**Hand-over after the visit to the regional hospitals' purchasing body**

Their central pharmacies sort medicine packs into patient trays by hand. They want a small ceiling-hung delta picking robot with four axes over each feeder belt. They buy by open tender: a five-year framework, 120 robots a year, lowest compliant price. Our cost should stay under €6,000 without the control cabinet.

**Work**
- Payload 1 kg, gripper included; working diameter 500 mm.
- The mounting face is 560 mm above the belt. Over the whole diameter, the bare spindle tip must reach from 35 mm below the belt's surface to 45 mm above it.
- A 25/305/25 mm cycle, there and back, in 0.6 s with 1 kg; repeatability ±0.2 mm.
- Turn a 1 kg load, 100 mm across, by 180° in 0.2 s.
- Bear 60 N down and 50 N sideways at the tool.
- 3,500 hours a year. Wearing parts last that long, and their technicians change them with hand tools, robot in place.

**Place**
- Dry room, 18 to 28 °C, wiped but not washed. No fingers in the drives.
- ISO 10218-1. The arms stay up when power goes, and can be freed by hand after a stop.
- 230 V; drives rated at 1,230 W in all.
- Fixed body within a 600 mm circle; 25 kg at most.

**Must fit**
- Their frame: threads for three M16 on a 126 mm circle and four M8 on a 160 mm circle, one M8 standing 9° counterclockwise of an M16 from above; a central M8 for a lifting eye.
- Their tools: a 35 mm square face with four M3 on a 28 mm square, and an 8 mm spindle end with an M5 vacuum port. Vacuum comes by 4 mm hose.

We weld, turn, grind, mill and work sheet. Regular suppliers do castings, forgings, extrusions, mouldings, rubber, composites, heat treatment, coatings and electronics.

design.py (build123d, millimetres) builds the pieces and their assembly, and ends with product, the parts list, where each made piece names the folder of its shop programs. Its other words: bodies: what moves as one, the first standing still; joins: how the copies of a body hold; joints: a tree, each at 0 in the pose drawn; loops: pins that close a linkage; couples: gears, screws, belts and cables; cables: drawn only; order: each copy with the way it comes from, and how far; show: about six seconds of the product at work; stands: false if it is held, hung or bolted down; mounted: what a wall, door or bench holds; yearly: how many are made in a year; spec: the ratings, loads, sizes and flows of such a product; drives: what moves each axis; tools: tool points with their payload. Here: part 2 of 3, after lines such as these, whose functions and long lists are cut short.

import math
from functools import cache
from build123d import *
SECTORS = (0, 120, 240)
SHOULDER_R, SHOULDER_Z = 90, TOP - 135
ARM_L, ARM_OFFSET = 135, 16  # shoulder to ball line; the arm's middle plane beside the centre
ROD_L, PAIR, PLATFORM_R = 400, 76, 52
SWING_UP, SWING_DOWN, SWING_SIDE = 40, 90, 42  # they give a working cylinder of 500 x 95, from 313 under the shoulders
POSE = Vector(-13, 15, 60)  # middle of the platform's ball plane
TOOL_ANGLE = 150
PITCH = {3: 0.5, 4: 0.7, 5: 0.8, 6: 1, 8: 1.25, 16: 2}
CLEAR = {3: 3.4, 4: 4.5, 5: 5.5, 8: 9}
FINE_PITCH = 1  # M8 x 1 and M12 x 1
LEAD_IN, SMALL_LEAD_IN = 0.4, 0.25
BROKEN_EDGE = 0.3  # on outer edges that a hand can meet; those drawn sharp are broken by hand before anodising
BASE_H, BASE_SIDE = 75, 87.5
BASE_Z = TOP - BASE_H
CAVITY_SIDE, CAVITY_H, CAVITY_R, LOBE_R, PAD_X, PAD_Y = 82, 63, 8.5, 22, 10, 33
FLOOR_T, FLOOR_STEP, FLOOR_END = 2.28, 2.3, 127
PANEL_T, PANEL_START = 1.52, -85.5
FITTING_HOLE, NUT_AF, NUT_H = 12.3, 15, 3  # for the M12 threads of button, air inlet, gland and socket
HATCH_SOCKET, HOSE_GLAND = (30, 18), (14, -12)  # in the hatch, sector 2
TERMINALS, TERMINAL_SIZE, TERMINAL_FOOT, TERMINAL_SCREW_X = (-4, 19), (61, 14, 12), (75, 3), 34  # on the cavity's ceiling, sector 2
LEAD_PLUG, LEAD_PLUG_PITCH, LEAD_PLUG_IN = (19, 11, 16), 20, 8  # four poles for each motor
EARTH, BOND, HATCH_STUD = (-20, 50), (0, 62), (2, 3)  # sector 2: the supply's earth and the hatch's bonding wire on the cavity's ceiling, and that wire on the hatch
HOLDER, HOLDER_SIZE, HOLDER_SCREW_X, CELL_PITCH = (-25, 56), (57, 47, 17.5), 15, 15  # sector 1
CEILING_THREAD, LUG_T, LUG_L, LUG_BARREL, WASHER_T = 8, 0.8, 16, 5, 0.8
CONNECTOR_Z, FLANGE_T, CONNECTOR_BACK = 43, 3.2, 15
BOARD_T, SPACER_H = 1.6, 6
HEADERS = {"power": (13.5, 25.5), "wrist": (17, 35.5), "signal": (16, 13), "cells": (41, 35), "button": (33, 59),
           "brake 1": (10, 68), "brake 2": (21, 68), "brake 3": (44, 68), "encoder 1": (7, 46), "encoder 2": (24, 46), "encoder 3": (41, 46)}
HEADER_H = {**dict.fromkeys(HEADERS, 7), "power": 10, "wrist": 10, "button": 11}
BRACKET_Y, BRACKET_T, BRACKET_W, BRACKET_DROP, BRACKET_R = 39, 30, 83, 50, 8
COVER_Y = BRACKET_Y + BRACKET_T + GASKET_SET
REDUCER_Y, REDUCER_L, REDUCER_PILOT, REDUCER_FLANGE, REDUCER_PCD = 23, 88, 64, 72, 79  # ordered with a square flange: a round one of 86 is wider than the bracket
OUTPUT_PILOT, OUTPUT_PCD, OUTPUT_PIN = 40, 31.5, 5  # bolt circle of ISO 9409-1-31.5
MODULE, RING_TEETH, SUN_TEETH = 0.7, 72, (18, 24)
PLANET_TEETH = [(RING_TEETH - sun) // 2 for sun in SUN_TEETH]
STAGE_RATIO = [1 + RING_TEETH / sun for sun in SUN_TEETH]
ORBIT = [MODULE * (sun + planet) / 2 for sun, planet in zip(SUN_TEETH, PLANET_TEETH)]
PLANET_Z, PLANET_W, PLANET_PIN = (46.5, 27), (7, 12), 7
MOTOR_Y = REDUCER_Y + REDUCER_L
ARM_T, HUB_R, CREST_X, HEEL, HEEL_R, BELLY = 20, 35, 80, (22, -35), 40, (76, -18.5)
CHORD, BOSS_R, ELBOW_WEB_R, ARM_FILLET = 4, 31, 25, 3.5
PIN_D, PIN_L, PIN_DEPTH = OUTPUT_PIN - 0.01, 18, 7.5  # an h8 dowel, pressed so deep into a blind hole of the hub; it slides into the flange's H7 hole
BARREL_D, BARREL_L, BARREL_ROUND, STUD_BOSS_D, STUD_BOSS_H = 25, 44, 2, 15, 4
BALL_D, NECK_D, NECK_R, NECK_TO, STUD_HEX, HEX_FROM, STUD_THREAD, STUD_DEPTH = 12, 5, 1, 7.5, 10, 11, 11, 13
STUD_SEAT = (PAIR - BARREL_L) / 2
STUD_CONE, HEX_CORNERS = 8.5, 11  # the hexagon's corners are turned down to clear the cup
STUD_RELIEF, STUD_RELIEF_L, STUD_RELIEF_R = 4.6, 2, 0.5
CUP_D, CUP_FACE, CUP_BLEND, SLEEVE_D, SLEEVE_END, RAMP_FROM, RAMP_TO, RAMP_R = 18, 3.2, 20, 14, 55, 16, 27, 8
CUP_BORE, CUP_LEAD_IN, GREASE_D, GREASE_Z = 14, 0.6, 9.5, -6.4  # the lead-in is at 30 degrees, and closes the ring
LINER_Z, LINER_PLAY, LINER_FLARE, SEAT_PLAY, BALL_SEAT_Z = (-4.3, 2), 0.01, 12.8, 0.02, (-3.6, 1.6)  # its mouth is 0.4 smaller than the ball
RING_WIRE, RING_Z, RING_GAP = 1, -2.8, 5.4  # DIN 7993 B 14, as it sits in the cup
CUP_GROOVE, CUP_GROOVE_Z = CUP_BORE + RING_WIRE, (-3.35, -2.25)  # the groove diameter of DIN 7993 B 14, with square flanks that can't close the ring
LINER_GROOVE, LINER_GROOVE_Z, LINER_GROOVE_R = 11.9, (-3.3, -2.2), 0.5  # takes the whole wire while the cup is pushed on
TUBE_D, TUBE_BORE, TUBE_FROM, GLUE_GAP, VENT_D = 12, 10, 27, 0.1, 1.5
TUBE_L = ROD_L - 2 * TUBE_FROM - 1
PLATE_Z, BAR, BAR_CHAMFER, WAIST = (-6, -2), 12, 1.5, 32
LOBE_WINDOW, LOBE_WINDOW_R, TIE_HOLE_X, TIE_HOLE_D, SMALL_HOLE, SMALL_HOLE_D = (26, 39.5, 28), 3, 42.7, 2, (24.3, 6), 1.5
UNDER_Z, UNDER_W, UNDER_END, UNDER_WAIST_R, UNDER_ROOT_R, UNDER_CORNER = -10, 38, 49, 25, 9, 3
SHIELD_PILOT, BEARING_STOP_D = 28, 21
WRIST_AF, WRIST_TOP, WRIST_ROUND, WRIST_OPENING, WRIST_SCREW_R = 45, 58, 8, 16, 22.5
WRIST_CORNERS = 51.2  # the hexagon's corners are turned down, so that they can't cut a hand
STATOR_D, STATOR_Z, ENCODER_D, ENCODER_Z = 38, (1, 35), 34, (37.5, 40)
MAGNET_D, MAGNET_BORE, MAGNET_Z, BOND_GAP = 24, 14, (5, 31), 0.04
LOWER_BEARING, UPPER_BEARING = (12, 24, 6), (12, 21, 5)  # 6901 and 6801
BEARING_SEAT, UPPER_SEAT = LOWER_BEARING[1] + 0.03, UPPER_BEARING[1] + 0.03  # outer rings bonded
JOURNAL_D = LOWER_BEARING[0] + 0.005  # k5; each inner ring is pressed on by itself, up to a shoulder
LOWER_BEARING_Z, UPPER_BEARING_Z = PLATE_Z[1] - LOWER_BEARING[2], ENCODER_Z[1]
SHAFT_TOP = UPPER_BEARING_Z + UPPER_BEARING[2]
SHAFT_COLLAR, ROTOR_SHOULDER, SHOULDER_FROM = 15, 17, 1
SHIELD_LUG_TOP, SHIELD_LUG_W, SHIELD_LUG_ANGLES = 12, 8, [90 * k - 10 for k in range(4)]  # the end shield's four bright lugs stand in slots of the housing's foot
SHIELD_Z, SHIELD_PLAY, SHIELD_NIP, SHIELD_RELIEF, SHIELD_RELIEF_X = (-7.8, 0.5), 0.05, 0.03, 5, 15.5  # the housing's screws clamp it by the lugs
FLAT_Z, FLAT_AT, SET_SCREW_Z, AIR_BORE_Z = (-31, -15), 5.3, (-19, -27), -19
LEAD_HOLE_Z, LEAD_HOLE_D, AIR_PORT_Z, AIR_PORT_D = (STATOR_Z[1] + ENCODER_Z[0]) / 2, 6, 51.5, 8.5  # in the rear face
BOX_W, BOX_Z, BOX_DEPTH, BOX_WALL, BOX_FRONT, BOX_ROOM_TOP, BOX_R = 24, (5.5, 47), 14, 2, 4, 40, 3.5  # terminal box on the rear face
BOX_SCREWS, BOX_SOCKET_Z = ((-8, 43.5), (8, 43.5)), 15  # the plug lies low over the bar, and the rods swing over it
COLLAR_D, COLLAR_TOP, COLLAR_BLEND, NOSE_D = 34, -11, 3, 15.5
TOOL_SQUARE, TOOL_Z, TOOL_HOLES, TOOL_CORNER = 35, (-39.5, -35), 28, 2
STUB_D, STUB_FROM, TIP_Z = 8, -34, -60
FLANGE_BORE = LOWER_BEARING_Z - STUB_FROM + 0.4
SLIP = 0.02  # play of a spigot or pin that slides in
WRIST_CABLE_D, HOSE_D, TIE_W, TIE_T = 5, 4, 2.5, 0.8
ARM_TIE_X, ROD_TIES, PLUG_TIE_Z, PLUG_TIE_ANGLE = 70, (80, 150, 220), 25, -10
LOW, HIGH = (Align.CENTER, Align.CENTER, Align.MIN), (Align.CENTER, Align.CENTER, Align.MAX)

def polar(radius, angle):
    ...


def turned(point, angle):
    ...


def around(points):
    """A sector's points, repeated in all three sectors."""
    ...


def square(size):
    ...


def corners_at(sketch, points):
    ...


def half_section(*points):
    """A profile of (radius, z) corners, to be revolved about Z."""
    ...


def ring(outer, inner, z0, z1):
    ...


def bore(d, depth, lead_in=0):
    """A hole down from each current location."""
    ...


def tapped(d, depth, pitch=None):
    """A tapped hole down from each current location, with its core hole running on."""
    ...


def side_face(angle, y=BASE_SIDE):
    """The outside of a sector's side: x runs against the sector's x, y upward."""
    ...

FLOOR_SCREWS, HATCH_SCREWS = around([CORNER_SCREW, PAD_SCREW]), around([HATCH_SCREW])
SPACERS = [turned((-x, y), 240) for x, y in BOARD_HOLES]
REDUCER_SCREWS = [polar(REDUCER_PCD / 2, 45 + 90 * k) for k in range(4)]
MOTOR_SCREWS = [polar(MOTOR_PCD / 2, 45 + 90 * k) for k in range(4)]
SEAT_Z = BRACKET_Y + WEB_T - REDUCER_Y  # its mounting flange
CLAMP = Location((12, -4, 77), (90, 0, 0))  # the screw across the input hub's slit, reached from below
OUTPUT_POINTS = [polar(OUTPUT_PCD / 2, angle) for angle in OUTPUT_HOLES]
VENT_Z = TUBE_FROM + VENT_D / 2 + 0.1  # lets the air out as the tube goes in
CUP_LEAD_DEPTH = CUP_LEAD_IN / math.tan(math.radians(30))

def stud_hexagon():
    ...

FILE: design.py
def make_ball_stud():
    end, relief_end = STUD_SEAT + STUD_THREAD, STUD_SEAT + STUD_RELIEF_L
    with BuildPart() as stud:
        Sphere(BALL_D / 2)
        revolve(half_section((0, 0), (NECK_D / 2, 0), (NECK_D / 2, NECK_TO), (STUD_CONE / 2, HEX_FROM), (STUD_CONE / 2, STUD_SEAT), (STUD_RELIEF / 2, STUD_SEAT),
                             (STUD_RELIEF / 2, relief_end), (3, relief_end), (3, end - 0.7), (2.3, end), (0, end)))
        for d, radius in ((NECK_D, NECK_R), (STUD_RELIEF, STUD_RELIEF_R)):
            fillet([e for e in stud.edges().filter_by(GeomType.CIRCLE) if abs(e.radius - d / 2) < 0.01], radius)
        with BuildSketch(Plane.XY.offset(HEX_FROM)):
            add(stud_hexagon())
            Circle(HEX_CORNERS / 2, mode=Mode.INTERSECT)
        extrude(amount=STUD_SEAT - HEX_FROM)
    return stud.part


def on_sphere(d, z):
    return math.sqrt(d * d / 4 - z * z), z


def make_liner():
    seat = BALL_D + SEAT_PLAY
    (back, front), throat, mouth = LINER_Z, *[on_sphere(seat, z) for z in BALL_SEAT_Z]
    with BuildPart() as liner:
        revolve(ring(CUP_BORE - LINER_PLAY, 2 * throat[0], back, front))
        Sphere(seat / 2, mode=Mode.SUBTRACT)
        revolve(half_section((0, mouth[1]), mouth, (LINER_FLARE / 2, front), (0, front)), mode=Mode.SUBTRACT)
        revolve(ring(CUP_BORE, LINER_GROOVE, *LINER_GROOVE_Z), mode=Mode.SUBTRACT)
        fillet([e for e in liner.edges().filter_by(GeomType.CIRCLE) if abs(e.radius - LINER_GROOVE / 2) < 0.01], LINER_GROOVE_R)
    return liner.part


def make_retaining_ring():
    with BuildPart() as retainer:
        with Locations((0, 0, RING_Z)):
            Torus((CUP_GROOVE - RING_WIRE) / 2, RING_WIRE / 2)
        Box(CUP_D, RING_GAP, CUP_D, align=(Align.MIN, Align.CENTER, Align.CENTER), mode=Mode.SUBTRACT)
    return retainer.part


def socket_relief():
    """What is cut away on the stud's side (+x), so that the rod can swing: the cup's face and the ramp up to the sleeve."""
    rise = (SLEEVE_D / 2 - CUP_FACE) / (RAMP_TO - RAMP_FROM)
    with BuildSketch() as relief:
        Polygon((CUP_FACE, -CUP_D), (CUP_D, -CUP_D), (CUP_D, RAMP_FROM + (CUP_D - CUP_FACE) / rise), (CUP_FACE, RAMP_FROM), align=None)
        fillet(corners_at(relief, [(CUP_FACE, RAMP_FROM)]), RAMP_R)
    return relief.sketch


def make_socket():
    with BuildPart() as socket:
        Sphere(CUP_D / 2)
        Cylinder(SLEEVE_D / 2, SLEEVE_END, align=LOW)
        fillet([e for e in socket.edges().filter_by(GeomType.CIRCLE) if 0 < e.arc_center.Z < CUP_D / 2], CUP_BLEND)
        extrude(Plane.XZ * socket_relief(), CUP_D, both=True, mode=Mode.SUBTRACT)
        with Locations((0, 0, SLEEVE_END)):
            bore(TUBE_D + GLUE_GAP, SLEEVE_END - TUBE_FROM, SMALL_LEAD_IN)
        with Locations(Plane.YZ.offset(CUP_FACE)):
            bore(CUP_BORE, CUP_FACE - LINER_Z[0])
            bore(GREASE_D, CUP_FACE - GREASE_Z)
            Cone(CUP_BORE / 2, CUP_BORE / 2 + CUP_LEAD_IN, CUP_LEAD_DEPTH, align=HIGH, mode=Mode.SUBTRACT)
        with Locations(Plane.YZ.offset(CUP_GROOVE_Z[1])):
            bore(CUP_GROOVE, CUP_GROOVE_Z[1] - CUP_GROOVE_Z[0])
        with Locations(Plane.YZ.offset(SLEEVE_D / 2) * Pos(0, VENT_Z)):
            bore(VENT_D, SLEEVE_D / 2)
    return socket.part


def make_tube():
    with BuildPart() as tube:
        revolve(ring(TUBE_D, TUBE_BORE, TUBE_FROM, TUBE_FROM + TUBE_L))
    return tube.part


# ---- Platform and fourth axis

WRIST_SCREWS = [polar(WRIST_SCREW_R, angle) for angle in (30, 150, 210, 330)]  # in the housing's frame, one between each two lugs
PLATFORM_SCREWS = [turned(point, 120) for point in WRIST_SCREWS]
WRIST_THREAD, BOX_THREAD, TOOL_PORT = 10, 8, 7


def platform_outline():
    inner, outer, end = PLATFORM_R - BAR / 2, PLATFORM_R + BAR / 2, BARREL_L / 2
    with BuildSketch() as outline:
        with BuildLine():
            for angle in SECTORS:
                Polyline([turned(point, angle) for point in ((inner, -end), (outer, -end), (outer, end), (inner, end))])
                ThreePointArc(turned((inner, end), angle), polar(WAIST, angle + 60), turned((inner, -end), angle + 120))
        make_face()
    return outline.sketch


def bars_outline():
    with BuildSketch() as outline:
        with PolarLocations(PLATFORM_R, 3):
            Rectangle(BAR, BARREL_L)
    return outline.sketch


def lobe_windows(root_r=LOBE_WINDOW_R):
    inner, outer, width = LOBE_WINDOW
    with BuildSketch() as windows:
        with PolarLocations((inner + outer) / 2, 3):
            Rectangle(outer - inner, width)
        for x, radius in ((inner, root_r), (outer, LOBE_WINDOW_R)):
            fillet(corners_at(windows, around([(x, -width / 2), (x, width / 2)])), radius)
    return windows.sketch


def under_outline():
    waist = polar(UNDER_W / 2 / math.sin(math.radians(60)), 60)
    ends = [(UNDER_END, -UNDER_W / 2), (UNDER_END, UNDER_W / 2)]
    with BuildSketch() as outline:
        Polygon(*around([*ends, waist]), align=None)
        fillet(corners_at(outline, around([waist])), UNDER_WAIST_R)
        fillet(corners_at(outline, around(ends)), UNDER_CORNER)
    return outline.sketch


def bar_end(angle, side):
    return Plane(turned((PLATFORM_R, side * BARREL_L / 2, 0), angle), (0, 0, 1), turned((0, side, 0), angle))


def make_platform():
    with BuildPart() as platform:
        extrude(bars_outline(), BAR / 2, both=True)
        chamfer([e for e in platform.edges().group_by(Axis.Z)[-1] if e.length > BAR + 1], BAR_CHAMFER)
        extrude(Pos(0, 0, PLATE_Z[0]) * platform_outline(), PLATE_Z[1] - PLATE_Z[0])
        extrude(Pos(0, 0, UNDER_Z) * under_outline(), PLATE_Z[0] - UNDER_Z)
        extrude(lobe_windows(), PLATE_Z[0], dir=(0, 0, 1), mode=Mode.SUBTRACT)
        extrude(lobe_windows(UNDER_ROOT_R), UNDER_Z, dir=(0, 0, 1), mode=Mode.SUBTRACT)
        with Locations((0, 0, PLATE_Z[1])):
            bore(SHIELD_PILOT, LOWER_BEARING[2], LEAD_IN)
            bore(BEARING_STOP_D, BAR)
        with Locations(PLATFORM_SCREWS):
            bore(CLEAR[3], BAR)
        with PolarLocations(TIE_HOLE_X, 3):
            bore(TIE_HOLE_D, BAR)
        with Locations(around([SMALL_HOLE])):
            bore(SMALL_HOLE_D, BAR)
        with Locations([bar_end(angle, side) for angle in SECTORS for side in (-1, 1)]):
            tapped(6, STUD_DEPTH)
    return platform.part


def wrist_outline():
    with BuildSketch() as outline:
        RegularPolygon(WRIST_AF / 2, 6, major_radius=False, rotation=30)
    return outline.sketch


def lug_strips(width, reach):
    """Four strips from the axis outward, at the end shield's lugs."""
    with BuildSketch() as strips:
        with Locations([Rot(0, 0, angle) for angle in SHIELD_LUG_ANGLES]):
            Rectangle(reach, width, align=(Align.MIN, Align.CENTER))
    return strips.sketch


def shield_outline():
    with BuildSketch() as outline:
        add(lug_strips(SHIELD_LUG_W, WRIST_AF))
        Circle(WRIST_AF / 2, mode=Mode.INTERSECT)
        Circle((STATOR_D - SHIELD_PLAY) / 2)
        with Locations([Rot(0, 0, angle) * Pos(SHIELD_RELIEF_X, side * (SHIELD_LUG_W + SHIELD_RELIEF) / 2) for angle in SHIELD_LUG_ANGLES for side in (-1, 1)]):
            SlotOverall(2 * SHIELD_RELIEF, SHIELD_RELIEF, align=(Align.MIN, Align.CENTER), mode=Mode.SUBTRACT)
    return outline.sketch


def make_end_shield():
    """Carries the lower bearing, and centres the housing on it. The platform shuts the bearing in from below."""
    with BuildPart() as shield:
        revolve(ring(SHIELD_PILOT - SLIP, 0, SHIELD_Z[0], PLATE_Z[1]))
        chamfer(shield.edges().sort_by(Axis.Z)[0], SMALL_LEAD_IN)
        extrude(Pos(0, 0, PLATE_Z[1]) * shield_outline(), SHIELD_LUG_TOP + SHIELD_NIP - PLATE_Z[1])
        revolve(ring(STATOR_D + 2 * SHIELD_PLAY, 0, SHIELD_Z[1], WRIST_TOP), mode=Mode.SUBTRACT)
        with Locations(Location((0, 0, SHIELD_Z[0]), (180, 0, 0))):
            bore(BEARING_SEAT, PLATE_Z[1] - SHIELD_Z[0], LEAD_IN)
            bore(BEARING_STOP_D, BAR)
    return shield.part

def make_wrist_housing():
    """Built at its height above the ball plane; +x is its rear face."""
    with BuildPart() as housing:
        extrude(Pos(0, 0, PLATE_Z[1]) * wrist_outline(), WRIST_TOP - PLATE_Z[1])
        fillet(housing.edges().group_by(Axis.Z)[-1], WRIST_ROUND)
        Cylinder(WRIST_CORNERS / 2, 3 * WRIST_TOP, mode=Mode.INTERSECT)
        revolve(half_section((0, PLATE_Z[1]), *WRIST_BORE, (0, WRIST_TOP)), mode=Mode.SUBTRACT)
        extrude(Pos(0, 0, PLATE_Z[1]) * lug_strips(SHIELD_LUG_W + SHIELD_PLAY, WRIST_AF), SHIELD_LUG_TOP - PLATE_Z[1], mode=Mode.SUBTRACT)
        with Locations([Location((x, y, PLATE_Z[1]), (180, 0, 0)) for x, y in WRIST_SCREWS]):
            tapped(3, WRIST_THREAD)
        with Locations(REAR_FACE):
            with Locations((0, LEAD_HOLE_Z)):
                bore(LEAD_HOLE_D, WRIST_AF / 2)
            with Locations((0, AIR_PORT_Z)):
                bore(AIR_PORT_D, WRIST_AF / 2)
            with Locations(BOX_SCREWS):
                tapped(3, BOX_THREAD)
    return housing.part


REAR_FACE = Plane.YZ.offset(WRIST_AF / 2)
WRIST_BORE = [(STATOR_D / 2 + LEAD_IN, PLATE_Z[1]), (STATOR_D / 2, PLATE_Z[1] + LEAD_IN), (STATOR_D / 2, STATOR_Z[1]), (ENCODER_D / 2, STATOR_Z[1]), (ENCODER_D / 2, UPPER_BEARING_Z),
              (UPPER_SEAT / 2 + LEAD_IN, UPPER_BEARING_Z), (UPPER_SEAT / 2, UPPER_BEARING_Z + LEAD_IN), (UPPER_SEAT / 2, SHAFT_TOP + 0.2),  # the lower bearing alone locates the shaft
              (WRIST_OPENING / 2, SHAFT_TOP + 0.2), (WRIST_OPENING / 2, WRIST_TOP)]
JOURNAL, ROTOR_SEAT = LOWER_BEARING[0] / 2, MAGNET_BORE - BOND_GAP
SHAFT_PROFILE = [(STUB_D / 2 - 0.5, TIP_Z), (STUB_D / 2, TIP_Z + 0.5), (STUB_D / 2, STUB_FROM), (JOURNAL - 0.5, STUB_FROM), (JOURNAL - SLIP / 2, STUB_FROM + 0.5),
                 (JOURNAL - SLIP / 2, LOWER_BEARING_Z), (JOURNAL_D / 2, LOWER_BEARING_Z + 0.3), (JOURNAL_D / 2, PLATE_Z[1]),
                 (SHAFT_COLLAR / 2, PLATE_Z[1]), (SHAFT_COLLAR / 2, SHOULDER_FROM), (ROTOR_SHOULDER / 2, SHOULDER_FROM), (ROTOR_SHOULDER / 2, MAGNET_Z[0]),
                 (ROTOR_SEAT / 2, MAGNET_Z[0]), (ROTOR_SEAT / 2, UPPER_BEARING_Z - 0.2), (ROTOR_SEAT / 2 - 0.2, UPPER_BEARING_Z),
                 (JOURNAL_D / 2, UPPER_BEARING_Z), (JOURNAL_D / 2, SHAFT_TOP - 0.3), (JOURNAL_D / 2 - 0.3, SHAFT_TOP)]


def box_outline():
    with BuildSketch() as outline:
        with Locations((0, BOX_Z[0])):
            RectangleRounded(BOX_W, BOX_Z[1] - BOX_Z[0], BOX_R, align=(Align.CENTER, Align.MIN))
    return outline.sketch


def box_room():
    with BuildSketch() as room:
        with Locations((0, BOX_Z[0] + BOX_WALL)):
            RectangleRounded(BOX_W - 2 * BOX_WALL, BOX_ROOM_TOP - BOX_Z[0] - BOX_WALL, BOX_R, align=(Align.CENTER, Align.MIN))
    return room.sketch


def make_terminal_box():
    """The stator's and the encoder's leads are soldered to its socket outside the housing. z = 0 lies on the rear face; y is the height above the ball plane."""
    with BuildPart() as box:
        extrude(box_outline(), BOX_DEPTH)
        chamfer(box.edges().group_by(Axis.Z)[-1], BROKEN_EDGE)
        extrude(box_room(), BOX_DEPTH - BOX_FRONT, mode=Mode.SUBTRACT)
        with Locations((0, 0, BOX_DEPTH)):
            with Locations((0, BOX_SOCKET_Z)):
                bore(12, BOX_FRONT)  # M12 x 1
            with Locations(BOX_SCREWS):
                bore(CLEAR[3], BOX_DEPTH)
    return box.part


def make_tool_shaft():
    with BuildPart() as shaft:
        revolve(half_section((0, TIP_Z), *SHAFT_PROFILE, (0, SHAFT_TOP)))
        with Locations((0, 0, SHAFT_TOP)):
            bore(8, TOOL_PORT + 2)  # M8 x 1 for the rotary union
            bore(8 - FINE_PITCH, SHAFT_TOP - AIR_BORE_Z)
        with Locations((0, 0, AIR_BORE_Z)):
            Cone(0, (8 - FINE_PITCH) / 2, 1.25, align=HIGH, mode=Mode.SUBTRACT)  # the drill's point
        with Locations(Location((0, 0, TIP_Z), (180, 0, 0))):
            bore(5, TOOL_PORT)  # M5 air port for a suction cup
            bore(5 - PITCH[5], AIR_BORE_Z - TIP_Z)
        with Locations((FLAT_AT, 0, FLAT_Z[0])):
            Box(JOURNAL, 2 * JOURNAL, FLAT_Z[1] - FLAT_Z[0], align=(Align.MIN, Align.CENTER, Align.MIN), mode=Mode.SUBTRACT)
    return shaft.part


def tool_outline():
    with BuildSketch() as outline:
        RectangleRounded(TOOL_SQUARE, TOOL_SQUARE, TOOL_CORNER)
    return outline.sketch


def make_tool_flange():
    """The fourth axis is zeroed with a square held against a side of the flange and a bar of the platform."""
    with BuildPart() as flange:
        revolve(ring(2 * TOOL_SQUARE, 0, *TOOL_Z))
        revolve(ring(COLLAR_D, 0, TOOL_Z[1], COLLAR_TOP))
        fillet(flange.edges(Select.LAST).filter_by(GeomType.CIRCLE).sort_by(Axis.Z)[0], COLLAR_BLEND)
        extrude(tool_outline(), TOOL_Z[0], mode=Mode.INTERSECT)
        revolve(ring(NOSE_D, 0, COLLAR_TOP, LOWER_BEARING_Z))
        with Locations((0, 0, LOWER_BEARING_Z)):
            bore(2 * JOURNAL, FLANGE_BORE, SMALL_LEAD_IN)
            bore(2 * JOURNAL - 0.2, FLANGE_BORE + 0.6)
            bore(STUB_D + 0.5, -TIP_Z)
        with Locations([(x, y, COLLAR_TOP) for x, y in square(TOOL_HOLES)]):
            bore(3, COLLAR_TOP - TOOL_Z[0])
        with Locations([Plane.YZ.offset(COLLAR_D / 2) * Pos(0, z) for z in SET_SCREW_Z]):
            bore(4, COLLAR_D / 2)
    return flange.part


ENCODER_BORE = UPPER_BEARING[1] + 1  # the encoder's board passes over the upper bearing


def make_wrist_stator():
    with BuildPart() as stator:
        revolve(ring(STATOR_D - BOND_GAP, MAGNET_D + 1, *STATOR_Z))
        chamfer(stator.edges().filter_by(GeomType.CIRCLE), 0.5)
    return stator.part


def make_wrist_rotor():
    with BuildPart() as rotor:
        revolve(ring(MAGNET_D, MAGNET_BORE, *MAGNET_Z))
        chamfer(rotor.edges().filter_by(GeomType.CIRCLE), 0.4)
    return rotor.part


def make_wrist_encoder():
    with BuildPart() as board:
        revolve(ring(ENCODER_D - BOND_GAP, ENCODER_BORE, *ENCODER_Z))
        chamfer(board.edges().filter_by(GeomType.CIRCLE).group_by(Axis.Z)[-1], 0.4)
    return board.part


def make_wrist_encoder_ring():
    """Its hub stands on the rotor, which sets its height. The drive learns the magnets' angle to it once, at the works."""
    with BuildPart() as magnet:
        revolve(ring(MAGNET_BORE + 3, MAGNET_BORE, MAGNET_Z[1], ENCODER_Z[0]))
        revolve(ring(ENCODER_BORE - 1, MAGNET_BORE, ENCODER_Z[0], ENCODER_Z[1] - 0.5))
    return magnet.part


def bearing_ring(outer, inner, width):
    with BuildPart() as race:
        revolve(ring(outer, inner, 0, width))  # a shielded ball bearing, drawn as its two rings
        chamfer(race.edges().filter_by(GeomType.CIRCLE), 0.3)
    return race.part


UNION_WASHER_T, UNION_BODY_Z, UNION_KEY = 0.5, (2.1, 10.7), 3


def make_union_spindle():
    """It runs right through the body, and is tightened from above with a hexagon key while the tool flange is held."""
    low, high = UNION_BODY_Z[0] - 0.1, UNION_BODY_Z[1] + 0.1
    port = AIR_PORT_Z - SHAFT_TOP
    with BuildPart() as spindle:
        revolve(half_section((1.25, -TOOL_PORT), (4, -TOOL_PORT), (4, UNION_WASHER_T), (5.5, UNION_WASHER_T), (5.5, low), (3, low), (3, high), (4, high), (4, high + 1),
                             (0, high + 1), (0, port + 1.2), (1.25, port + 1.2)))
        with Locations((0, 0, port)):
            Cylinder(1, 6, rotation=(0, 90, 0), mode=Mode.SUBTRACT)
        with BuildSketch(Plane.XY.offset(high + 1)):
            RegularPolygon(UNION_KEY / 2, 6, major_radius=False)
        extrude(amount=-UNION_KEY, mode=Mode.SUBTRACT)
    return spindle.part


def make_union_washer():
    with BuildPart() as washer:
        revolve(ring(11, 8.05, 0, UNION_WASHER_T))
    return washer.part


def make_union_body():
    port = AIR_PORT_Z - SHAFT_TOP
    with BuildPart() as body:
        revolve(ring(15.4, 6.04, *UNION_BODY_Z))
        revolve(ring(7, 0, port - 1, port + 1), mode=Mode.SUBTRACT)
        with Locations(Plane.YZ.offset(7.7) * Pos(0, port)):
            bore(AIR_PORT_D, 0.7)
            bore(5, 4)
            bore(2, 5)
    return body.part


def make_lead_bush():
    with BuildPart() as bush:
        revolve(half_section((2.3, -3.4), (LEAD_HOLE_D / 2, -3.4), (LEAD_HOLE_D / 2 + 0.04, 0), (3.6, 0), (3.6, 0.6), (2.3, 0.6)))
    return bush.part


def make_air_fitting():
    with BuildPart() as fitting:
        revolve(half_section((1, -3), (2.5, -3), (2.5, 0), (4, 0), (4, 20), (3, 20), (3, 21), (4, 21), (4, 22), (HOSE_D / 2, 22), (HOSE_D / 2, 10), (1, 10)))
    return fitting.part


ROD_LANES = [polar((TUBE_D + WRIST_CABLE_D) / 2 + 0.2, -17), polar((TUBE_D + HOSE_D) / 2 + 0.2, 17)]
ARM_LANES = [ARM_T / 2 + WRIST_CABLE_D / 2 + 0.3, ARM_T / 2 + WRIST_CABLE_D + HOSE_D / 2 + 0.5]


def make_rod_tie():
    with BuildPart() as tie:
        with BuildSketch():
            Circle(TUBE_D / 2 + TIE_T)
            with Locations((TUBE_D / 2, 0)):
                RectangleRounded(TUBE_D + 2 * TIE_T - 1, TUBE_D + 2 * TIE_T - 1, 3)
            Circle(TUBE_D / 2, mode=Mode.SUBTRACT)
            with Locations((TUBE_D / 2, 0)):
                RectangleRounded(TUBE_D - 1, TUBE_D - 1, 3 - TIE_T, mode=Mode.SUBTRACT)
        extrude(amount=TIE_W / 2, both=True)
    return tie.part


def make_arm_tie():
    """Round the top chord and the two lines beside it; x runs across the arm."""
    with BuildPart() as tie:
        with BuildSketch():
            for grow, mode in ((TIE_T, Mode.ADD), (0, Mode.SUBTRACT)):
                Rectangle(ARM_T + 2 * grow, CHORD + 2 * grow, mode=mode)
                with Locations((ARM_T / 2 + 5.5, 0)):
                    RectangleRounded(11 + 2 * grow, 5.6 + 2 * grow, 0.5 + grow, mode=mode)
        extrude(amount=TIE_W / 2, both=True)
    return tie.part


# ---- Standard fasteners

@cache
def cap_screw(d, length):
    head, key = {3: (5.5, 2.5), 4: (7, 3), 5: (8.5, 4), 8: (13, 6)}[d]
    with BuildPart() as screw:
        Cylinder(head / 2, d, align=LOW)
        Cylinder(d / 2, length, align=HIGH)
        with BuildSketch(Plane.XY.offset(d)):
            RegularPolygon(key / 2, 6, major_radius=False)
        extrude(amount=-0.55 * d, mode=Mode.SUBTRACT)
    return screw.part


@cache
def button_screw(d, length):
    head, key = {3: (5.7, 2), 4: (7.6, 2.5)}[d]
    with BuildPart() as screw:
        revolve(half_section((0, -length), (d / 2, -length), (d / 2, 0), (head / 2, 0), (head / 2, 0.08 * d), (0.42 * head, 0.3 * d), (0.24 * head, 0.55 * d), (0, 0.55 * d)))
        with BuildSketch(Plane.XY.offset(0.55 * d)):
            RegularPolygon(key / 2, 6, major_radius=False)
        extrude(amount=-0.35 * d, mode=Mode.SUBTRACT)
    return screw.part


def countersunk_screw(d, length):
    with BuildPart() as screw:
        revolve(half_section((0, -length), (d / 2, -length), (d / 2, -0.62 * d), (1.12 * d, 0), (0, 0)))
    return screw.part


def pin(d, length, align=LOW, edge=0.4):
    with BuildPart() as round_pin:
        Cylinder(d / 2, length, align=align)
        chamfer(round_pin.edges().filter_by(GeomType.CIRCLE), edge)
    return round_pin.part


def thin_nut(d, across, height):
    with BuildPart() as nut:
        with BuildSketch():
            RegularPolygon(across / 2, 6, major_radius=False)
            Circle(d / 2, mode=Mode.SUBTRACT)
        extrude(amount=height)
    return nut.part


# ---- Places

def shoulder_angle(sector, point):
    """How far the arm of this sector stands below level, with the platform at that point."""
    x, y, z = turned(tuple(point), -sector)
    x, y, drop = x + PLATFORM_R - SHOULDER_R, y - ARM_OFFSET, SHOULDER_Z - z
    reach = math.hypot(x, drop)
    return math.degrees(math.atan2(drop, x) - math.acos((reach ** 2 + y ** 2 + ARM_L ** 2 - ROD_L ** 2) / (2 * ARM_L * reach)))


def at(place, *point):
    return (place * Pos(*point)).position


def way(place, *direction):
    return at(place, *direction) - place.position


FLIP = Rot(180, 0, 0)
DROOP = [shoulder_angle(sector, POSE) for sector in SECTORS]
SECTOR = [Rot(0, 0, sector) * Pos(0, 0, BASE_Z) for sector in SECTORS]
SIDE = [sector * side_face(0, BASE_SIDE + PANEL_T).location for sector in SECTOR]
CEILING = [sector * Pos(0, 0, CAVITY_H) for sector in SECTOR]
BOARD = CEILING[2] * Pos(0, 0, -SPACER_H) * Rot(0, 180, 0)
CELLS = CEILING[0] * Pos(HOLDER) * FLIP
TERMINAL = CEILING[1] * Pos(TERMINALS) * FLIP
LEAD_PLUGS = [TERMINAL * Pos(k * LEAD_PLUG_PITCH, 0, TERMINAL_SIZE[2] - LEAD_PLUG_IN) for k in (1, 0, -1)]
FLOOR_Z, HATCH_Z = FLOOR_STEP - FLOOR_T, FLOOR_STEP - 2 * FLOOR_T
EARTH_LUGS = [CEILING[1] * Pos(point) * Rot(0, 0, turn) * Rot(0, 180, 0) for point, turn in ((EARTH, 0), (BOND, 90))]
HATCH_LUG = SECTOR[1] * Pos(*HATCH_STUD, FLOOR_Z + WASHER_T) * Rot(0, 0, 90)
FLOOR_SEATS, HATCH_SEATS = ([SECTOR[0] * Pos(x, y, z) * FLIP for x, y in points] for points, z in ((FLOOR_SCREWS, FLOOR_Z), (HATCH_SCREWS, HATCH_Z)))
DRIVE = [Rot(0, 0, sector) * Plane((SHOULDER_R, 0, SHOULDER_Z), (-1, 0, 0), (0, 1, 0)).location for sector in SECTORS]
BRACKET = [drive * Pos(0, 0, BRACKET_Y) for drive in DRIVE]
COVER = [drive * Pos(0, 0, COVER_Y) for drive in DRIVE]
REDUCER = [drive * Pos(0, 0, REDUCER_Y) for drive in DRIVE]
MOTOR = [drive * Pos(0, 0, MOTOR_Y) for drive in DRIVE]
ARM = [drive * Pos(0, 0, ARM_OFFSET) * Rot(0, 0, droop) * Rot(0, 180, 0) for drive, droop in zip(DRIVE, DROOP)]
OUTPUT = [reducer * Rot(0, 0, droop) for reducer, droop in zip(REDUCER, DROOP)]
PLANETS = [[output * Pos(*polar(ORBIT[stage], angle), PLANET_Z[stage]) for output in OUTPUT for angle in SECTORS] for stage in (0, 1)]
PLATFORM = Pos(POSE)
WRIST = PLATFORM * Rot(0, 0, 120)
TOOL = PLATFORM * Rot(0, 0, TOOL_ANGLE)
BOX = WRIST * REAR_FACE.location
CABLE_SOCKETS = [BOX * Pos(0, BOX_SOCKET_Z, BOX_DEPTH), SECTOR[1] * Pos(*HATCH_SOCKET, HATCH_Z) * FLIP]
PLUG_TIE = CABLE_SOCKETS[0] * Pos(0, 0, PLUG_TIE_Z) * Rot(0, 0, PLUG_TIE_ANGLE)
ELBOW_STUDS = [arm * Pos(ARM_L, 0, 0) * end * Pos(0, 0, -PAIR / 2) for arm in ARM for end in (FLIP, Location())]
PLATFORM_STUDS = [PLATFORM * bar_end(sector, side).location * Pos(0, 0, STUD_SEAT) * FLIP for sector in SECTORS for side in (-1, 1)]


def socket_place(stud, other):
    """On this stud's ball, with the sleeve toward the other's and the cup open toward the stud."""
    along, toward = (other.position - stud.position).normalized(), way(stud, 0, 0, 1)
    return Plane(stud.position, toward - along * toward.dot(along), along).location


UPPER_SOCKETS = [socket_place(elbow, lower) for elbow, lower in zip(ELBOW_STUDS, PLATFORM_STUDS)]
LOWER_SOCKETS = [socket_place(lower, elbow) for elbow, lower in zip(ELBOW_STUDS, PLATFORM_STUDS)]
CUPS = [place * Rot(0, 90, 0) for place in UPPER_SOCKETS + LOWER_SOCKETS]
TIED_ROD = 2  # the rod of the rear arm away from its motor carries the cable and the hose
TIES = [UPPER_SOCKETS[TIED_ROD] * Pos(0, 0, z) * Rot(0, 0, 105) for z in ROD_TIES]
ARM_TIE = ARM[1] * Pos(ARM_TIE_X, HUB_R - CHORD / 2, 0) * Rot(0, -90, 0)

# ---- Product

def copies(name, count, first=1):
    return [f"{name}-{first + k}" for k in range(count)]


def of_axis(k, name, count=1):
    return copies(name, count, 1 + k * count)


def made(folder, material, finish, **more):
    return {"folder": folder, "material": material, "finish": finish, **more}


def bought(name, material, finish, grams, **more):
    return {"bought": name, "material": material, "finish": finish, "grams": grams, **more}


def thread(d, start, end, male=False, pitch=None):
    return {"male": male, "d": d, "pitch": pitch or PITCH[d], "from": list(start), "to": list(end)}


def tapped_at(points, d, z0, z1):
    return [thread(d, (x, y, z0), (x, y, z1)) for x, y in points]


BLACK, STEEL, ALUMINIUM = "#141416 anodised", "steel C45", "aluminium 6061-T6"
GEARBOX = "planetary reducer, size 64, two stages 20:1, flange output, 3 arcmin, 40 N m rated, 72 N m peak"
SERVO = "AC servo motor, 60 mm frame, 230 V 400 W 1.27 N m, with 24 V brake, 17-bit absolute encoder and flying leads"
WRIST_MOTOR = "frameless torque motor kit 38 x 34, 48 V 30 W, 0.5 N m rated, 1.5 N m peak"
WRIST_ENCODER = "magnetic ring encoder kit 34 mm, 5 V, 17 bit, absolute in one turn"
UNION = "rotary union for vacuum, M8 x 1 spindle with hexagon socket and sealing washer, M5 port"
POWER_CONNECTOR = "round connector MS3102A22-14 with its plug, 19 poles, 500 V 13 A"
SIGNAL_CONNECTOR = "round connector MS3102A20A48 with its plug, 19 poles, shielded"
TERMINAL_BLOCK = "plug-in terminal block, 12 poles, 400 V 12 A, finger-safe, with three coded four-pole plugs"
M12_CONNECTOR = "round connector M12, Y-coded, with its moulded plug, 4 poles 50 V 6 A and 4 shielded signal poles"
CELL_BOX = "box for three separately wired AA cells, with lid and four-core lead"
SERRATED = "serrated lock washer DIN 6798 A 4.3"
OUTPUT_TAPS = [(-x, y) for x, y in OUTPUT_POINTS[:-1]]

# Threads, fits and the lands under the earth lugs, the brackets, the panels' screws and every serrated washer are masked from the anodising, so that all of the housing is earthed.
# The screws have a locking patch; ball studs, set screws and the union's spindle go in with locking compound. 6 N m on a stud keeps its seat shut under 570 N on the ball.
# A crash into a buffer (1.1 to 1.5 kN on a ball) lifts the seat for a moment, and yields neither the hardened neck nor the tempered thread.
PIECES = {
    "Base": made("base", ALUMINIUM, BLACK),
    "Front panel": made("front_panel", "aluminium 5052-H32", BLACK),
    "Connector panel": made("connector_panel", "aluminium 5052-H32", BLACK),
    "Rear panel": made("rear_panel", "aluminium 5052-H32", BLACK),
    "Floor plate": made("floor_plate", "aluminium 5052-H32", BLACK),
    "Hatch": made("hatch", "aluminium 5052-H32", BLACK),
    "Junction board": made("junction_board", "FR4", "green plastic"),
    "Bracket": made("bracket", ALUMINIUM, BLACK),
    "Motor cover": made("motor_cover", "PC-ABS", "#141416 plastic"),
    "Cover gasket": made("cover_gasket", "foam", "black rubber"),
    "Lead grommet": made("lead_grommet", "rubber NBR", "black rubber"),
    "Buffer": made("buffer", "TPU", "black rubber"),
    "Upper buffer": made("upper_buffer", "TPU", "black rubber"),
    "Upper arm": made("upper_arm", "aluminium 7075-T6", BLACK, threads=[thread(6, (ARM_L, 0, s * BARREL_L / 2), (ARM_L, 0, s * (BARREL_L / 2 - STUD_DEPTH))) for s in (-1, 1)]),
    "Ball stud": made("ball_stud", "stainless steel 420", "stainless steel", threads=[thread(6, (0, 0, STUD_SEAT + STUD_RELIEF_L), (0, 0, STUD_SEAT + STUD_THREAD), male=True)]),
    "Socket": made("socket", ALUMINIUM, BLACK),
    "Liner": made("liner", "acetal (POM)", "black plastic", flexible=True),
    "Platform": made("platform", "aluminium 7075-T6", BLACK, threads=[thread(6, end.origin, end.origin - end.z_dir * STUD_DEPTH) for end in (bar_end(a, s) for a in SECTORS for s in (-1, 1))]),
    "End shield": made("end_shield", ALUMINIUM, "aluminium"),
    "Wrist housing": made("wrist_housing", ALUMINIUM, BLACK),
    "Terminal box": made("terminal_box", ALUMINIUM, BLACK),
    "Tool shaft": made("tool_shaft", "stainless steel 303", "stainless steel"),
    "Tool flange": made("tool_flange", ALUMINIUM, "aluminium"),
    "Carbon tube": bought(f"carbon fibre tube 12 x 10 x {TUBE_L}, woven", "carbon fibre", "#2a2b2e plastic", 19),
    "Retaining ring": bought("round-wire snap ring DIN 7993 B 14 for a bore, wire 1", "stainless spring steel 301", "stainless steel", 0.25, flexible=True),
    "Reducer housing": bought(GEARBOX, STEEL, "blackened steel", 720, threads=tapped_at(REDUCER_SCREWS, 5, SEAT_Z, SEAT_Z + 10) + tapped_at(MOTOR_SCREWS, 4, REDUCER_L, REDUCER_L - 12)),
    "Reducer flange": bought(GEARBOX, STEEL, "steel", 310, threads=tapped_at(OUTPUT_TAPS, 5, 0, 12)),
    "Reducer carrier": bought(GEARBOX, STEEL, "steel", 100),
    "Reducer input": bought(GEARBOX, STEEL, "steel", 120, threads=[thread(4, at(CLAMP, 0, 0, -4.5), at(CLAMP, 0, 0, -15))]),
    "First planet": bought(GEARBOX, STEEL, "blackened steel", 13),
    "Second planet": bought(GEARBOX, STEEL, "blackened steel", 17),
    "Output bearing": bought(GEARBOX, "bearing steel 100Cr6", "steel", 40),
    "Input bearing": bought(GEARBOX, "bearing steel 100Cr6", "steel", 22),
    "Output seal": bought(GEARBOX, "rubber NBR", "black rubber", 4),
    "Motor frame": bought(SERVO, ALUMINIUM, "black paint", 200),
    "Motor stator": bought(SERVO, "electrical steel M270-35A", "copper", 520),
    "Motor rotor": bought(SERVO, STEEL, "steel", 280),
    "Front bearing": bought(SERVO, "bearing steel 100Cr6", "steel", 30),
    "Rear bearing": bought(SERVO, "bearing steel 100Cr6", "steel", 19),
    "Brake housing": bought(SERVO, ALUMINIUM, "black paint", 120),
    "Brake magnet": bought(SERVO, STEEL, "zinc steel", 250),
    "Brake disc": bought(SERVO, STEEL, "brown plastic", 20),
    "Encoder board": bought(SERVO, "FR4", "green plastic", 12),
    "Encoder disc": bought(SERVO, ALUMINIUM, "aluminium", 4),
    "Encoder cap": bought(SERVO, "PBT-GF30", "black plastic", 24),
    "Motor plug": bought(SERVO, "PBT-GF30", "orange plastic", 5),
    "Brake plug": bought(SERVO, "PBT-GF30", "grey plastic", 3),
    "Encoder plug": bought(SERVO, "PBT-GF30", "green plastic", 4),
    "Wrist stator": bought(WRIST_MOTOR, "electrical steel M270-35A", "copper", 145),
    "Wrist rotor": bought(WRIST_MOTOR, STEEL, "steel", 60),
    "Wrist encoder": bought(WRIST_ENCODER, "FR4", "green plastic", 4),
    "Wrist encoder ring": bought(WRIST_ENCODER, STEEL, "blackened steel", 6),
    "Wrist bearing outer ring": {"bought": "BEARING 6901"},
    "Wrist bearing inner ring": {"bought": "BEARING 6901"},
    "Upper bearing outer ring": {"bought": "BEARING 6801"},
    "Upper bearing inner ring": {"bought": "BEARING 6801"},
    "Union spindle": bought(UNION, "stainless steel 304", "blackened steel", 6, threads=[thread(8, (0, 0, 0), (0, 0, -TOOL_PORT), True, FINE_PITCH)]),
    "Union washer": bought(UNION, "PA6", "black plastic", 0.1),
    "Union body": bought(UNION, ALUMINIUM, BLACK, 5, threads=[thread(5, (7, 0, AIR_PORT_Z - SHAFT_TOP), (3.7, 0, AIR_PORT_Z - SHAFT_TOP))]),
    "Air fitting": bought("push-in fitting M5 for 4 mm hose, with inner hexagon", "brass C360", "nickel", 6, threads=[thread(5, (0, 0, 0), (0, 0, -3), male=True)]),
    "Air inlet": bought("bulkhead push-in fitting M12 x 1 for 4 mm hose", "brass C360", "nickel", 18, threads=[thread(12, (0, 0, 0), (0, 0, -18), True, FINE_PITCH)]),
    "Lead bush": bought("flanged insulating bush for a 6 mm hole", "PA6", "black plastic", 0.1),
    "Cable socket": bought(M12_CONNECTOR, "brass C360", "nickel", 12, threads=[thread(12, (0, 0, 0), (0, 0, -7), True, FINE_PITCH)]),
    "Cable plug": bought(M12_CONNECTOR, "PA6", "black plastic", 14),
    "Floor gland": {"bought": "GLAND M12"},
    "Gland nut": bought("lock nut M12 x 1.5 for cable glands", "brass C360", "nickel", 2, threads=[thread(12, (0, 0, 0), (0, 0, NUT_H), pitch=1.5)]),
    "Power socket": bought(POWER_CONNECTOR, "zinc", "aluminium", 75),
    "Power plug": bought(POWER_CONNECTOR, "zinc", "aluminium", 130),
    "Signal socket": bought(SIGNAL_CONNECTOR, "zinc", "aluminium", 50),
    "Signal plug": bought(SIGNAL_CONNECTOR, "zinc", "aluminium", 85),
    "Terminal block": bought(TERMINAL_BLOCK, "PA6", "green plastic", 24),
    "Lead plug": bought(TERMINAL_BLOCK, "PA6", "green plastic", 7),
    "Brake release button": bought("push button M12 x 1, momentary, 24 V 2 A, IP65", "stainless steel 304", "stainless steel", 9, threads=[thread(12, (0, 0, 0), (0, 0, -14), True, FINE_PITCH)]),
    "Panel nut": bought("panel nut M12 x 1", "brass C360", "nickel", 2, threads=[thread(12, (0, 0, 0), (0, 0, NUT_H), pitch=FINE_PITCH)]),
    "Spacer": bought("hexagon spacer M3 x 6, male and female", "brass C360", "brass", 1.5, threads=[thread(3, (0, 0, 0), (0, 0, -5), male=True), thread(3, (0, 0, SPACER_H), (0, 0, 1))]),
    "Cell holder": bought(CELL_BOX, "PP", "black plastic", 16),
    "Holder lid": bought(CELL_BOX, "PP", "black plastic", 4),
    "Encoder cell": bought("primary cell ER14505, 3.6 V 2.4 Ah", "steel DC01", "purple plastic", 19),
    "Earth lug": bought("ring terminal M4 for 1.3 mm2, protective earth", "copper", "tin", 1),
    "Earth washer": bought(SERRATED, "spring steel", "zinc steel", 0.2),
    "Floor washer": bought(SERRATED, "spring steel", "zinc steel", 0.2),  # captive on the screws of floor plates and hatch
    "Rod tie": bought("cable tie 2.5 x 100", "PA6", "black plastic", 0.3, flexible=True),
    "Plug tie": bought("cable tie 2.5 x 100", "PA6", "black plastic", 0.3, flexible=True),
    "Arm tie": bought("cable tie 2.5 x 120", "PA6", "black plastic", 0.3, flexible=True),
    "Bracket dowel": {"bought": "ISO2338 6x20"},
    "Arm dowel": {"bought": f"ISO2338 {OUTPUT_PIN}x{PIN_L}"},  # class h8: an m6 pin would bind in the flange
    "Bracket screw": {"bought": "ISO4762 M8x30"},
    "Reducer screw": {"bought": "ISO4762 M5x16", "finish": "blackened steel"},
    "Arm screw": {"bought": "ISO4762 M5x20", "finish": "blackened steel"},
    "Clamp screw": {"bought": "ISO4762 M4x12"},
    "Motor screw": {"bought": "ISO4762 M4x16"},
    "Earth screw": {"bought": "ISO4762 M4x8"},
    "Earth stud": {"bought": "ISO7380 M4x10"},
    "Earth nut": {"bought": "ISO4032 M4"},
    "Wrist screw": {"bought": "ISO4762 M3x16", "finish": "blackened steel"},
    "Box screw": {"bought": "ISO7380 M3x20", "finish": "blackened steel"},
    "Terminal screw": {"bought": "ISO4762 M3x10"},
    "Cover screw": {"bought": "ISO7380 M3x12", "finish": "blackened steel"},
    "Panel screw": {"bought": "ISO7380 M3x6", "finish": "blackened steel"},
    "Board screw": {"bought": "ISO7380 M3x6"},
    "Connector screw": {"bought": "ISO7380 M3x10"},
    "Floor screw": {"bought": "ISO7380 M4x10", "finish": "blackened steel"},
    "Hatch screw": {"bought": "ISO7380 M4x12", "finish": "blackened steel"},
    "Holder screw": {"bought": "ISO10642 M3x8"},
    "Set screw": {"bought": "ISO4026 M4x10"},
}

AXES, RODS = range(3), range(6)
OUT = [way(drive, 0, 0, 1) for drive in DRIVE]  # along each shoulder axis, toward its motor
RADIAL = [way(drive, -1, 0, 0) for drive in DRIVE]
UP, DOWN = Vector(0, 0, 1), Vector(0, 0, -1)
RATIO, MOTOR_RPM = STAGE_RATIO[0] * STAGE_RATIO[1], 3000

def rod_ends(k, name):
    return [f"{name}-{k + 1}", f"{name}-{k + 7}"]


def each(k, *names):
    return [f"{name}-{k + 1}" for name in names]


BODIES = {"frame": ["Base-1"]}
for k in AXES:
    BODIES[f"arm {k + 1}"] = each(k, "Upper arm", "Reducer flange", "Arm dowel") + of_axis(k, "Arm screw", 7) + of_axis(k, "Ball stud", 2) + ["Arm tie-1"] * (k == 1)
    BODIES[f"carrier {k + 1}"] = each(k, "Reducer carrier")
    BODIES[f"rotor {k + 1}"] = each(k, "Motor rotor", "Reducer input", "Clamp screw", "Brake disc", "Encoder disc")
for name in copies("First planet", 9) + copies("Second planet", 9):
    BODIES[name.lower()] = [name]
for k in RODS:
    ends = [copy for name in ("Socket", "Liner", "Retaining ring") for copy in rod_ends(k, name)]
    BODIES[f"rod {k + 1}"] = each(k, "Carbon tube") + ends + copies("Rod tie", len(TIES)) * (k == TIED_ROD)
BODIES["platform"] = (each(0, "Platform", "Wrist housing", "Wrist stator", "End shield", "Wrist encoder", "Wrist bearing outer ring", "Upper bearing outer ring", "Union body",
                           "Air fitting", "Lead bush", "Terminal box", "Cable socket", "Cable plug", "Plug tie")
                      + copies("Ball stud", 6, 7) + copies("Wrist screw", len(WRIST_SCREWS)) + copies("Box screw", 2))
BODIES["tool"] = (each(0, "Tool shaft", "Tool flange", "Wrist rotor", "Wrist encoder ring", "Wrist bearing inner ring", "Upper bearing inner ring", "Union spindle", "Union washer")
                  + copies("Set screw", 2))


def hinge(name, on, moves, place, axis, **more):
    return {"name": name, "type": "hinge", "on": on, "moves": moves, "at": place.position, "axis": axis, **more}


def ball(name, on, moves, place, axis, turn):
    side = [-SWING_SIDE, SWING_SIDE]
    return {"name": name, "type": "ball", "on": on, "moves": moves, "at": place.position, "axis": axis, "range": {"tilt": side, "lean": side, "turn": turn}}


def geared(follows, drive, ratio, *between):
    return {"follows": follows, "drive": drive, "ratio": ratio, "between": list(between), "unit": True}


# The controller checks the three shoulders' angles together, in jogging too; the stops bound each alone. If that fails, a liner tears and its rod comes off before anything bends.
# Each shoulder has its whole range within the working cylinder; far outside it, where the controller doesn't go, one arm alone meets a rod near 85 degrees
JOINTS, COUPLES = [], []
for k in AXES:
    shoulder, carrier, rotor = (f"{name} {k + 1}" for name in ("shoulder", "carrier", "rotor"))
    JOINTS += [hinge(shoulder, "frame", f"arm {k + 1}", REDUCER[k], OUT[k], range=[round(-SWING_UP - DROOP[k], 1), round(SWING_DOWN - DROOP[k], 1)]),
               hinge(carrier, "frame", carrier, REDUCER[k] * Pos(0, 0, 44), OUT[k]), hinge(rotor, "frame", rotor, MOTOR[k], OUT[k])]
    COUPLES += [geared(carrier, shoulder, STAGE_RATIO[1], *each(k, "Reducer carrier", "Reducer flange")),
                geared(rotor, carrier, STAGE_RATIO[0], *each(k, "Reducer input", "Reducer carrier"))]
    for stage, kind, on, drive, holder in ((0, "First planet", carrier, carrier, "Reducer carrier"), (1, "Second planet", f"arm {k + 1}", shoulder, "Reducer flange")):
        for name, place in zip(of_axis(k, kind, 3), PLANETS[stage][3 * k:]):
            JOINTS.append(hinge(name.lower(), on, name.lower(), place, OUT[k]))
            COUPLES.append(geared(name.lower(), drive, -RING_TEETH / PLANET_TEETH[stage], name, *each(k, holder)))
JOINTS += [ball(f"elbow {k + 1}", f"arm {k // 2 + 1}", f"rod {k + 1}", ELBOW_STUDS[k], OUT[k // 2], [-90, 35]) for k in RODS]
# The first rod's lower ball is listed as a joint, and the other five close the loops; all six are alike.
JOINTS += [ball("platform ball", "rod 1", "platform", PLATFORM_STUDS[0], OUT[0], [-50, 50]), hinge("tool", "platform", "tool", PLATFORM, UP, range=[-180, 180])]
LOOPS = [{"between": [f"rod {k + 1}", "platform"], "type": "ball", "at": PLATFORM_STUDS[k].position, "axis": OUT[k // 2]} for k in RODS[1:]]

JOINS = [["Wrist stator-1", "Wrist housing-1", "glue"], ["Wrist encoder-1", "Wrist housing-1", "glue"], ["Wrist rotor-1", "Tool shaft-1", "glue"],
         ["Wrist encoder ring-1", "Tool shaft-1", "glue"], ["Wrist bearing outer ring-1", "End shield-1", "glue"], ["Upper bearing outer ring-1", "Wrist housing-1", "glue"],
         ["Arm tie-1", "Upper arm-2", "tie"], ["Plug tie-1", "Cable plug-1", "tie"], ["Lead bush-1", "Wrist housing-1", "press"], ["Holder lid-1", "Cell holder-1", "snap"]]
JOINS += [[name, "Tool shaft-1", "press"] for name in each(0, "Wrist bearing inner ring", "Upper bearing inner ring")]
JOINS += [[name, "Base-1", "press"] for name in copies("Bracket dowel", 6)]
JOINS += [[*each(k, name, "Bracket"), "press"] for k in AXES for name in ("Buffer", "Upper buffer")]
JOINS += [[name, f"Carbon tube-{TIED_ROD + 1}", "tie"] for name in copies("Rod tie", len(TIES))]
JOINS += [[*each(k, "Arm dowel", "Upper arm"), "press"] for k in AXES]  # on the bench, with an anvil in the hub's recess, so that the reducer's bearings take no pressing force
JOINS += [[*each(k, "Reducer input", "Motor rotor"), "clamp"] for k in AXES]
JOINS += [[name, f"Carbon tube-{k + 1}", "glue"] for k in RODS for name in rod_ends(k, "Socket")]
JOINS += [[*each(k, *pair), "snap"] for k in range(12) for pair in (("Retaining ring", "Liner"), ("Retaining ring", "Socket"))]


def put(names, source=None, travel=None, **more):
    step = {"put": [names] if isinstance(names, str) else names, **more}
    return step if source is None else {**step, "from": source, "travel": travel}


def group(name, *steps):
    return {"group": name, "steps": list(steps)}


def rod_group(k):
    upper, lower = UPPER_SOCKETS[k], LOWER_SOCKETS[k]
    return group(f"rod {k + 1}", put(each(k, "Carbon tube")), put(each(k, "Socket"), way(upper, 0, 0, -1), 40), put(each(k + 6, "Socket"), way(lower, 0, 0, -1), 40))


def ball_steps(k):
    """A stud is screwed in, and a liner with its ring is snapped over the greased ball."""
    outside = way(CUPS[k], 0, 0, -1)
    return [put(each(k, "Ball stud"), way((ELBOW_STUDS + PLATFORM_STUDS)[k], 0, 0, -1), 15), put(each(k, "Liner"), outside, 15), put(each(k, "Retaining ring"), outside, 15)]


def rod_step(k):
    return put(f"@rod {k + 1}", way(CUPS[k], 0, 0, -1), 15)


REAR = way(WRIST, 1, 0, 0)
ORDER = [put("Base-1"), put(copies("Bracket dowel", 6), DOWN, 40),
         put(copies("Spacer", len(SPACERS)), DOWN, 80), put("Junction board-1", DOWN, 200), put(copies("Board screw", len(SPACERS)), DOWN, 80),
         put("Cell holder-1", DOWN, 200), put(copies("Holder screw", 2), DOWN, 80), put(copies("Encoder cell", 3), DOWN, 80), put("Holder lid-1", DOWN, 80),
         put("Terminal block-1", DOWN, 200), put(copies("Terminal screw", 2), DOWN, 80), *[put(copies(name, 2), DOWN, 80) for name in ("Earth lug", "Earth washer", "Earth screw")],
         put("Connector panel-1", OUT[1], 20), put(["Power socket-1", "Signal socket-1"], OUT[1], 30), put(copies("Connector screw", 8) + copies("Panel screw", 2, 5), OUT[1], 40),
         put(copies("Floor plate", 3), DOWN, 40), *[put(copies(name, len(FLOOR_SCREWS)), DOWN, 40) for name in ("Floor washer", "Floor screw")],
         put(copies("Bracket", 3), DOWN, 40), put(copies("Bracket screw", 12), DOWN, 150)]
for k in AXES:
    gears = (each(k, "Reducer housing", "Output seal", "Input bearing", "Reducer flange", "Reducer carrier", "Reducer input")
             + of_axis(k, "Output bearing", 2) + of_axis(k, "First planet", 3) + of_axis(k, "Second planet", 3))
    ORDER += [put(each(k, "Buffer", "Upper buffer"), -OUT[k], 20),
              put(gears, OUT[k], 100), put(of_axis(k, "Reducer screw", 4), -OUT[k], 30),
              group(f"arm {k + 1}", put(each(k, "Upper arm")), put(each(k, "Arm dowel"), OUT[k], 25)),
              put(f"@arm {k + 1}", path=[OUT[k] * -20, DOWN * 120]), put(of_axis(k, "Arm screw", 7), -OUT[k], 30)]
for k in AXES:
    motor = each(k, "Motor frame", "Motor stator", "Motor rotor", "Front bearing", "Rear bearing", "Brake housing", "Brake magnet", "Brake disc",
                 "Encoder board", "Encoder disc", "Encoder cap", "Motor plug", "Brake plug", "Encoder plug")
    ORDER += [put(motor, OUT[k], 40), put(of_axis(k, "Motor screw", 4), OUT[k], 140), put(each(k, "Clamp screw"), DOWN, 50),  # it comes in the reducer, and is only tightened here
              put(each(k, "Cover gasket"), OUT[k], 180), put(each(k, "Lead grommet"), OUT[k], 180),
              put(each(k, "Motor cover"), OUT[k], 180), put(of_axis(k, "Cover screw", 4), OUT[k], 180)]
ORDER += [group("rear panel", put("Rear panel-1"), put(["Brake release button-1", "Air inlet-1"], OUT[0], 30), put(copies("Panel nut", 2), -OUT[0], 30)),
          put("@rear panel", OUT[0], 30), put(copies("Panel screw", 4), OUT[0], 20), put("Front panel-1", OUT[2], 20), put(copies("Panel screw", 2, 7), OUT[2], 20),
          group("hatch", put("Hatch-1"), put("Earth stud-1", DOWN, 20), *[put(name, UP, 20) for name in ("Earth washer-3", "Earth lug-3", "Earth washer-4", "Earth nut-1")],
                put(["Floor gland-1", "Cable socket-2"], DOWN, 20), put(["Gland nut-1", "Panel nut-3"], UP, 20)),
          put(copies("Lead plug", 3), DOWN, 80), put("@hatch", DOWN, 150), put(copies("Floor washer", len(HATCH_SCREWS), len(FLOOR_SCREWS) + 1), DOWN, 150),
          put(copies("Hatch screw", len(HATCH_SCREWS)), DOWN, 150), put("Cable plug-2", DOWN, 150), put(["Power plug-1", "Signal plug-1"], OUT[1], 30),
          group("shield", put("End shield-1"), put(each(0, "Wrist bearing outer ring", "Wrist bearing inner ring"), DOWN, 20)),
          group("rotor", put("Tool shaft-1"), put("Wrist rotor-1", UP, 50), put("Wrist encoder ring-1", UP, 30),
                put(each(0, "Upper bearing outer ring", "Upper bearing inner ring"), UP, 20), put("@shield", DOWN, 80)),
          group("box", put("Terminal box-1"), put("Cable socket-1", REAR, 20)),
          group("housing", put("Wrist housing-1"), put("Wrist encoder-1", DOWN, 50), put("Wrist stator-1", DOWN, 50),
                put("Lead bush-1", REAR, 20), put("@box", REAR, 20), put(copies("Box screw", 2), REAR, 30)),
          group("platform", put("Platform-1"), put("@rotor", UP, 80), put("@housing", UP, 60),
                put(copies("Wrist screw", len(WRIST_SCREWS)), DOWN, 70), put("Tool flange-1", DOWN, 70), put(copies("Set screw", 2), way(TOOL, 1, 0, 0), 30),
                put(each(0, "Union spindle", "Union washer", "Union body"), UP, 40), put("Air fitting-1", REAR, 30), *[step for k in RODS for step in ball_steps(k + 6)]),
          *[step for k in RODS for step in ball_steps(k)], *[rod_group(k) for k in RODS], rod_step(0), put("@platform", way(CUPS[6], 0, 0, 1), 15), *[rod_step(k) for k in RODS[1:]],
          put("Cable plug-1", REAR, 20), put(copies("Rod tie", len(TIES)) + ["Arm tie-1", "Plug tie-1"], in_place="tied")]


def move(place, lift, tool, seconds):
    """The tool's tip goes to that place on the conveyor, so far above it."""
    point = Vector(*place, POSE.Z + lift)
    return {"move": {**{f"shoulder {k + 1}": round(shoulder_angle(SECTORS[k], point) - DROOP[k], 1) for k in AXES}, "tool": tool}, "seconds": seconds}


PICK, PLACE, NEXT_PICK, LIFT = (-195, -105), (195, 105), (60, -190), 35
SHOW = [move(PICK, LIFT, -90, 0.9), move(PICK, 0, -90, 0.4), move(PICK, LIFT, -90, 0.4), move(PLACE, LIFT, 120, 1.2), move(PLACE, 0, 120, 0.4), move(PLACE, LIFT, 120, 0.4),
        move(NEXT_PICK, LIFT, -45, 0.8), move(NEXT_PICK, 0, -45, 0.4), move(NEXT_PICK, LIFT, -45, 0.4), move((POSE.X, POSE.Y), 0, 0, 0.8)]

# ---- Cables and hose
# Supplies, all from the cabinet. The power socket carries only the motors' phases and the earths (13 of 19 poles, one wire in each);
# all that is 48 V or less comes through the signal socket (19 poles).
#   3 x 230 V three-phase from drives 1 to 3, 2.8 A rated and 8.4 A peak: power socket -> terminal block -> coded lead plug -> power lead (4 x 0.75 mm2) -> motor
#   48 V three-phase from drive 4, 2 A rated and 6 A peak: signal socket -> power trunk -> board -> hatch socket -> wrist cable -> terminal box -> wrist stator
#   24 V, 1 A for the brakes (0.3 A each), one output for each drive: signal socket -> power trunk -> board, with a 33 V clamp across each coil -> brake lead
#   24 V for the release button: power trunk -> fuse on the board -> button lead -> button -> a diode to each brake
#   5 V, 0.6 A and RS-485 for the four encoders: signal socket -> signal trunk -> board -> encoder leads and wrist cable
#   3.6 V, 0.1 mA backup, one cell for each shoulder encoder: cell -> cell lead -> resistor and diode on the board -> encoder lead
#   protective earth: one pole -> earth wire (1.3 mm2) -> lug on the base; three more poles -> terminal block -> each motor's earth core
#   bonding: base -> wire (1.3 mm2) -> stud in the hatch; base -> two screws with serrated washers -> each floor plate
# The cabinet holds the mains fuses, the drives' overload protection, the stop button, and a battery that gives the release button 24 V, 0.9 A when the mains is off. On a stop the drives brake the arms first;
# the relay then takes the torque and the brakes' 24 V away (stop category 1).
# The motors' heat leaves through the reducers and brackets into the base, and through the covers: about 1.4 K/W. Steady picking (14 N m rms) makes 26 W
# in each drive, a rise of 36 K; the drives' overload limit is set to 17 N m rms. The fourth axis' is set to 0.35 N m rms, 14 W, which its housing and the platform shed in the moving air.
BEND = 3.3  # radius, in diameters


def bent(d, *corners, on="frame"):
    """A run on one body through these corners, each of them rounded."""
    legs = [(b - a).normalized() for a, b in zip(corners, corners[1:])]
    run = [[on, corners[0], legs[0]]]
    for corner, before, after in zip(corners[1:], legs, legs[1:]):
        reach = BEND * d * math.tan(math.radians(before.get_angle(after)) / 2)
        run += [[on, corner - before * reach, before], [on, corner + after * reach, after]]
    return run + [[on, corners[-1], legs[-1]]]


def cable(d, finish, *corners, then=()):
    return {"d": d, "finish": finish, "through": bent(d, *corners) + list(then)}


def to_header(name, height):
    """Under that header of the board, at a height above the base's underside, and up into it."""
    end = at(BOARD, *HEADERS[name], BOARD_T + HEADER_H[name])
    return Vector(end.X, end.Y, BASE_Z + height), end


def to_socket(size, x, z, straight=24):
    """Into the back of a round connector, so far beside its middle."""
    back = BASE_SIDE + PANEL_T - CONNECTOR_BACK
    return [at(SECTOR[1], size["x"] + x, y, CONNECTOR_Z + z) for y in (back - straight, back)]
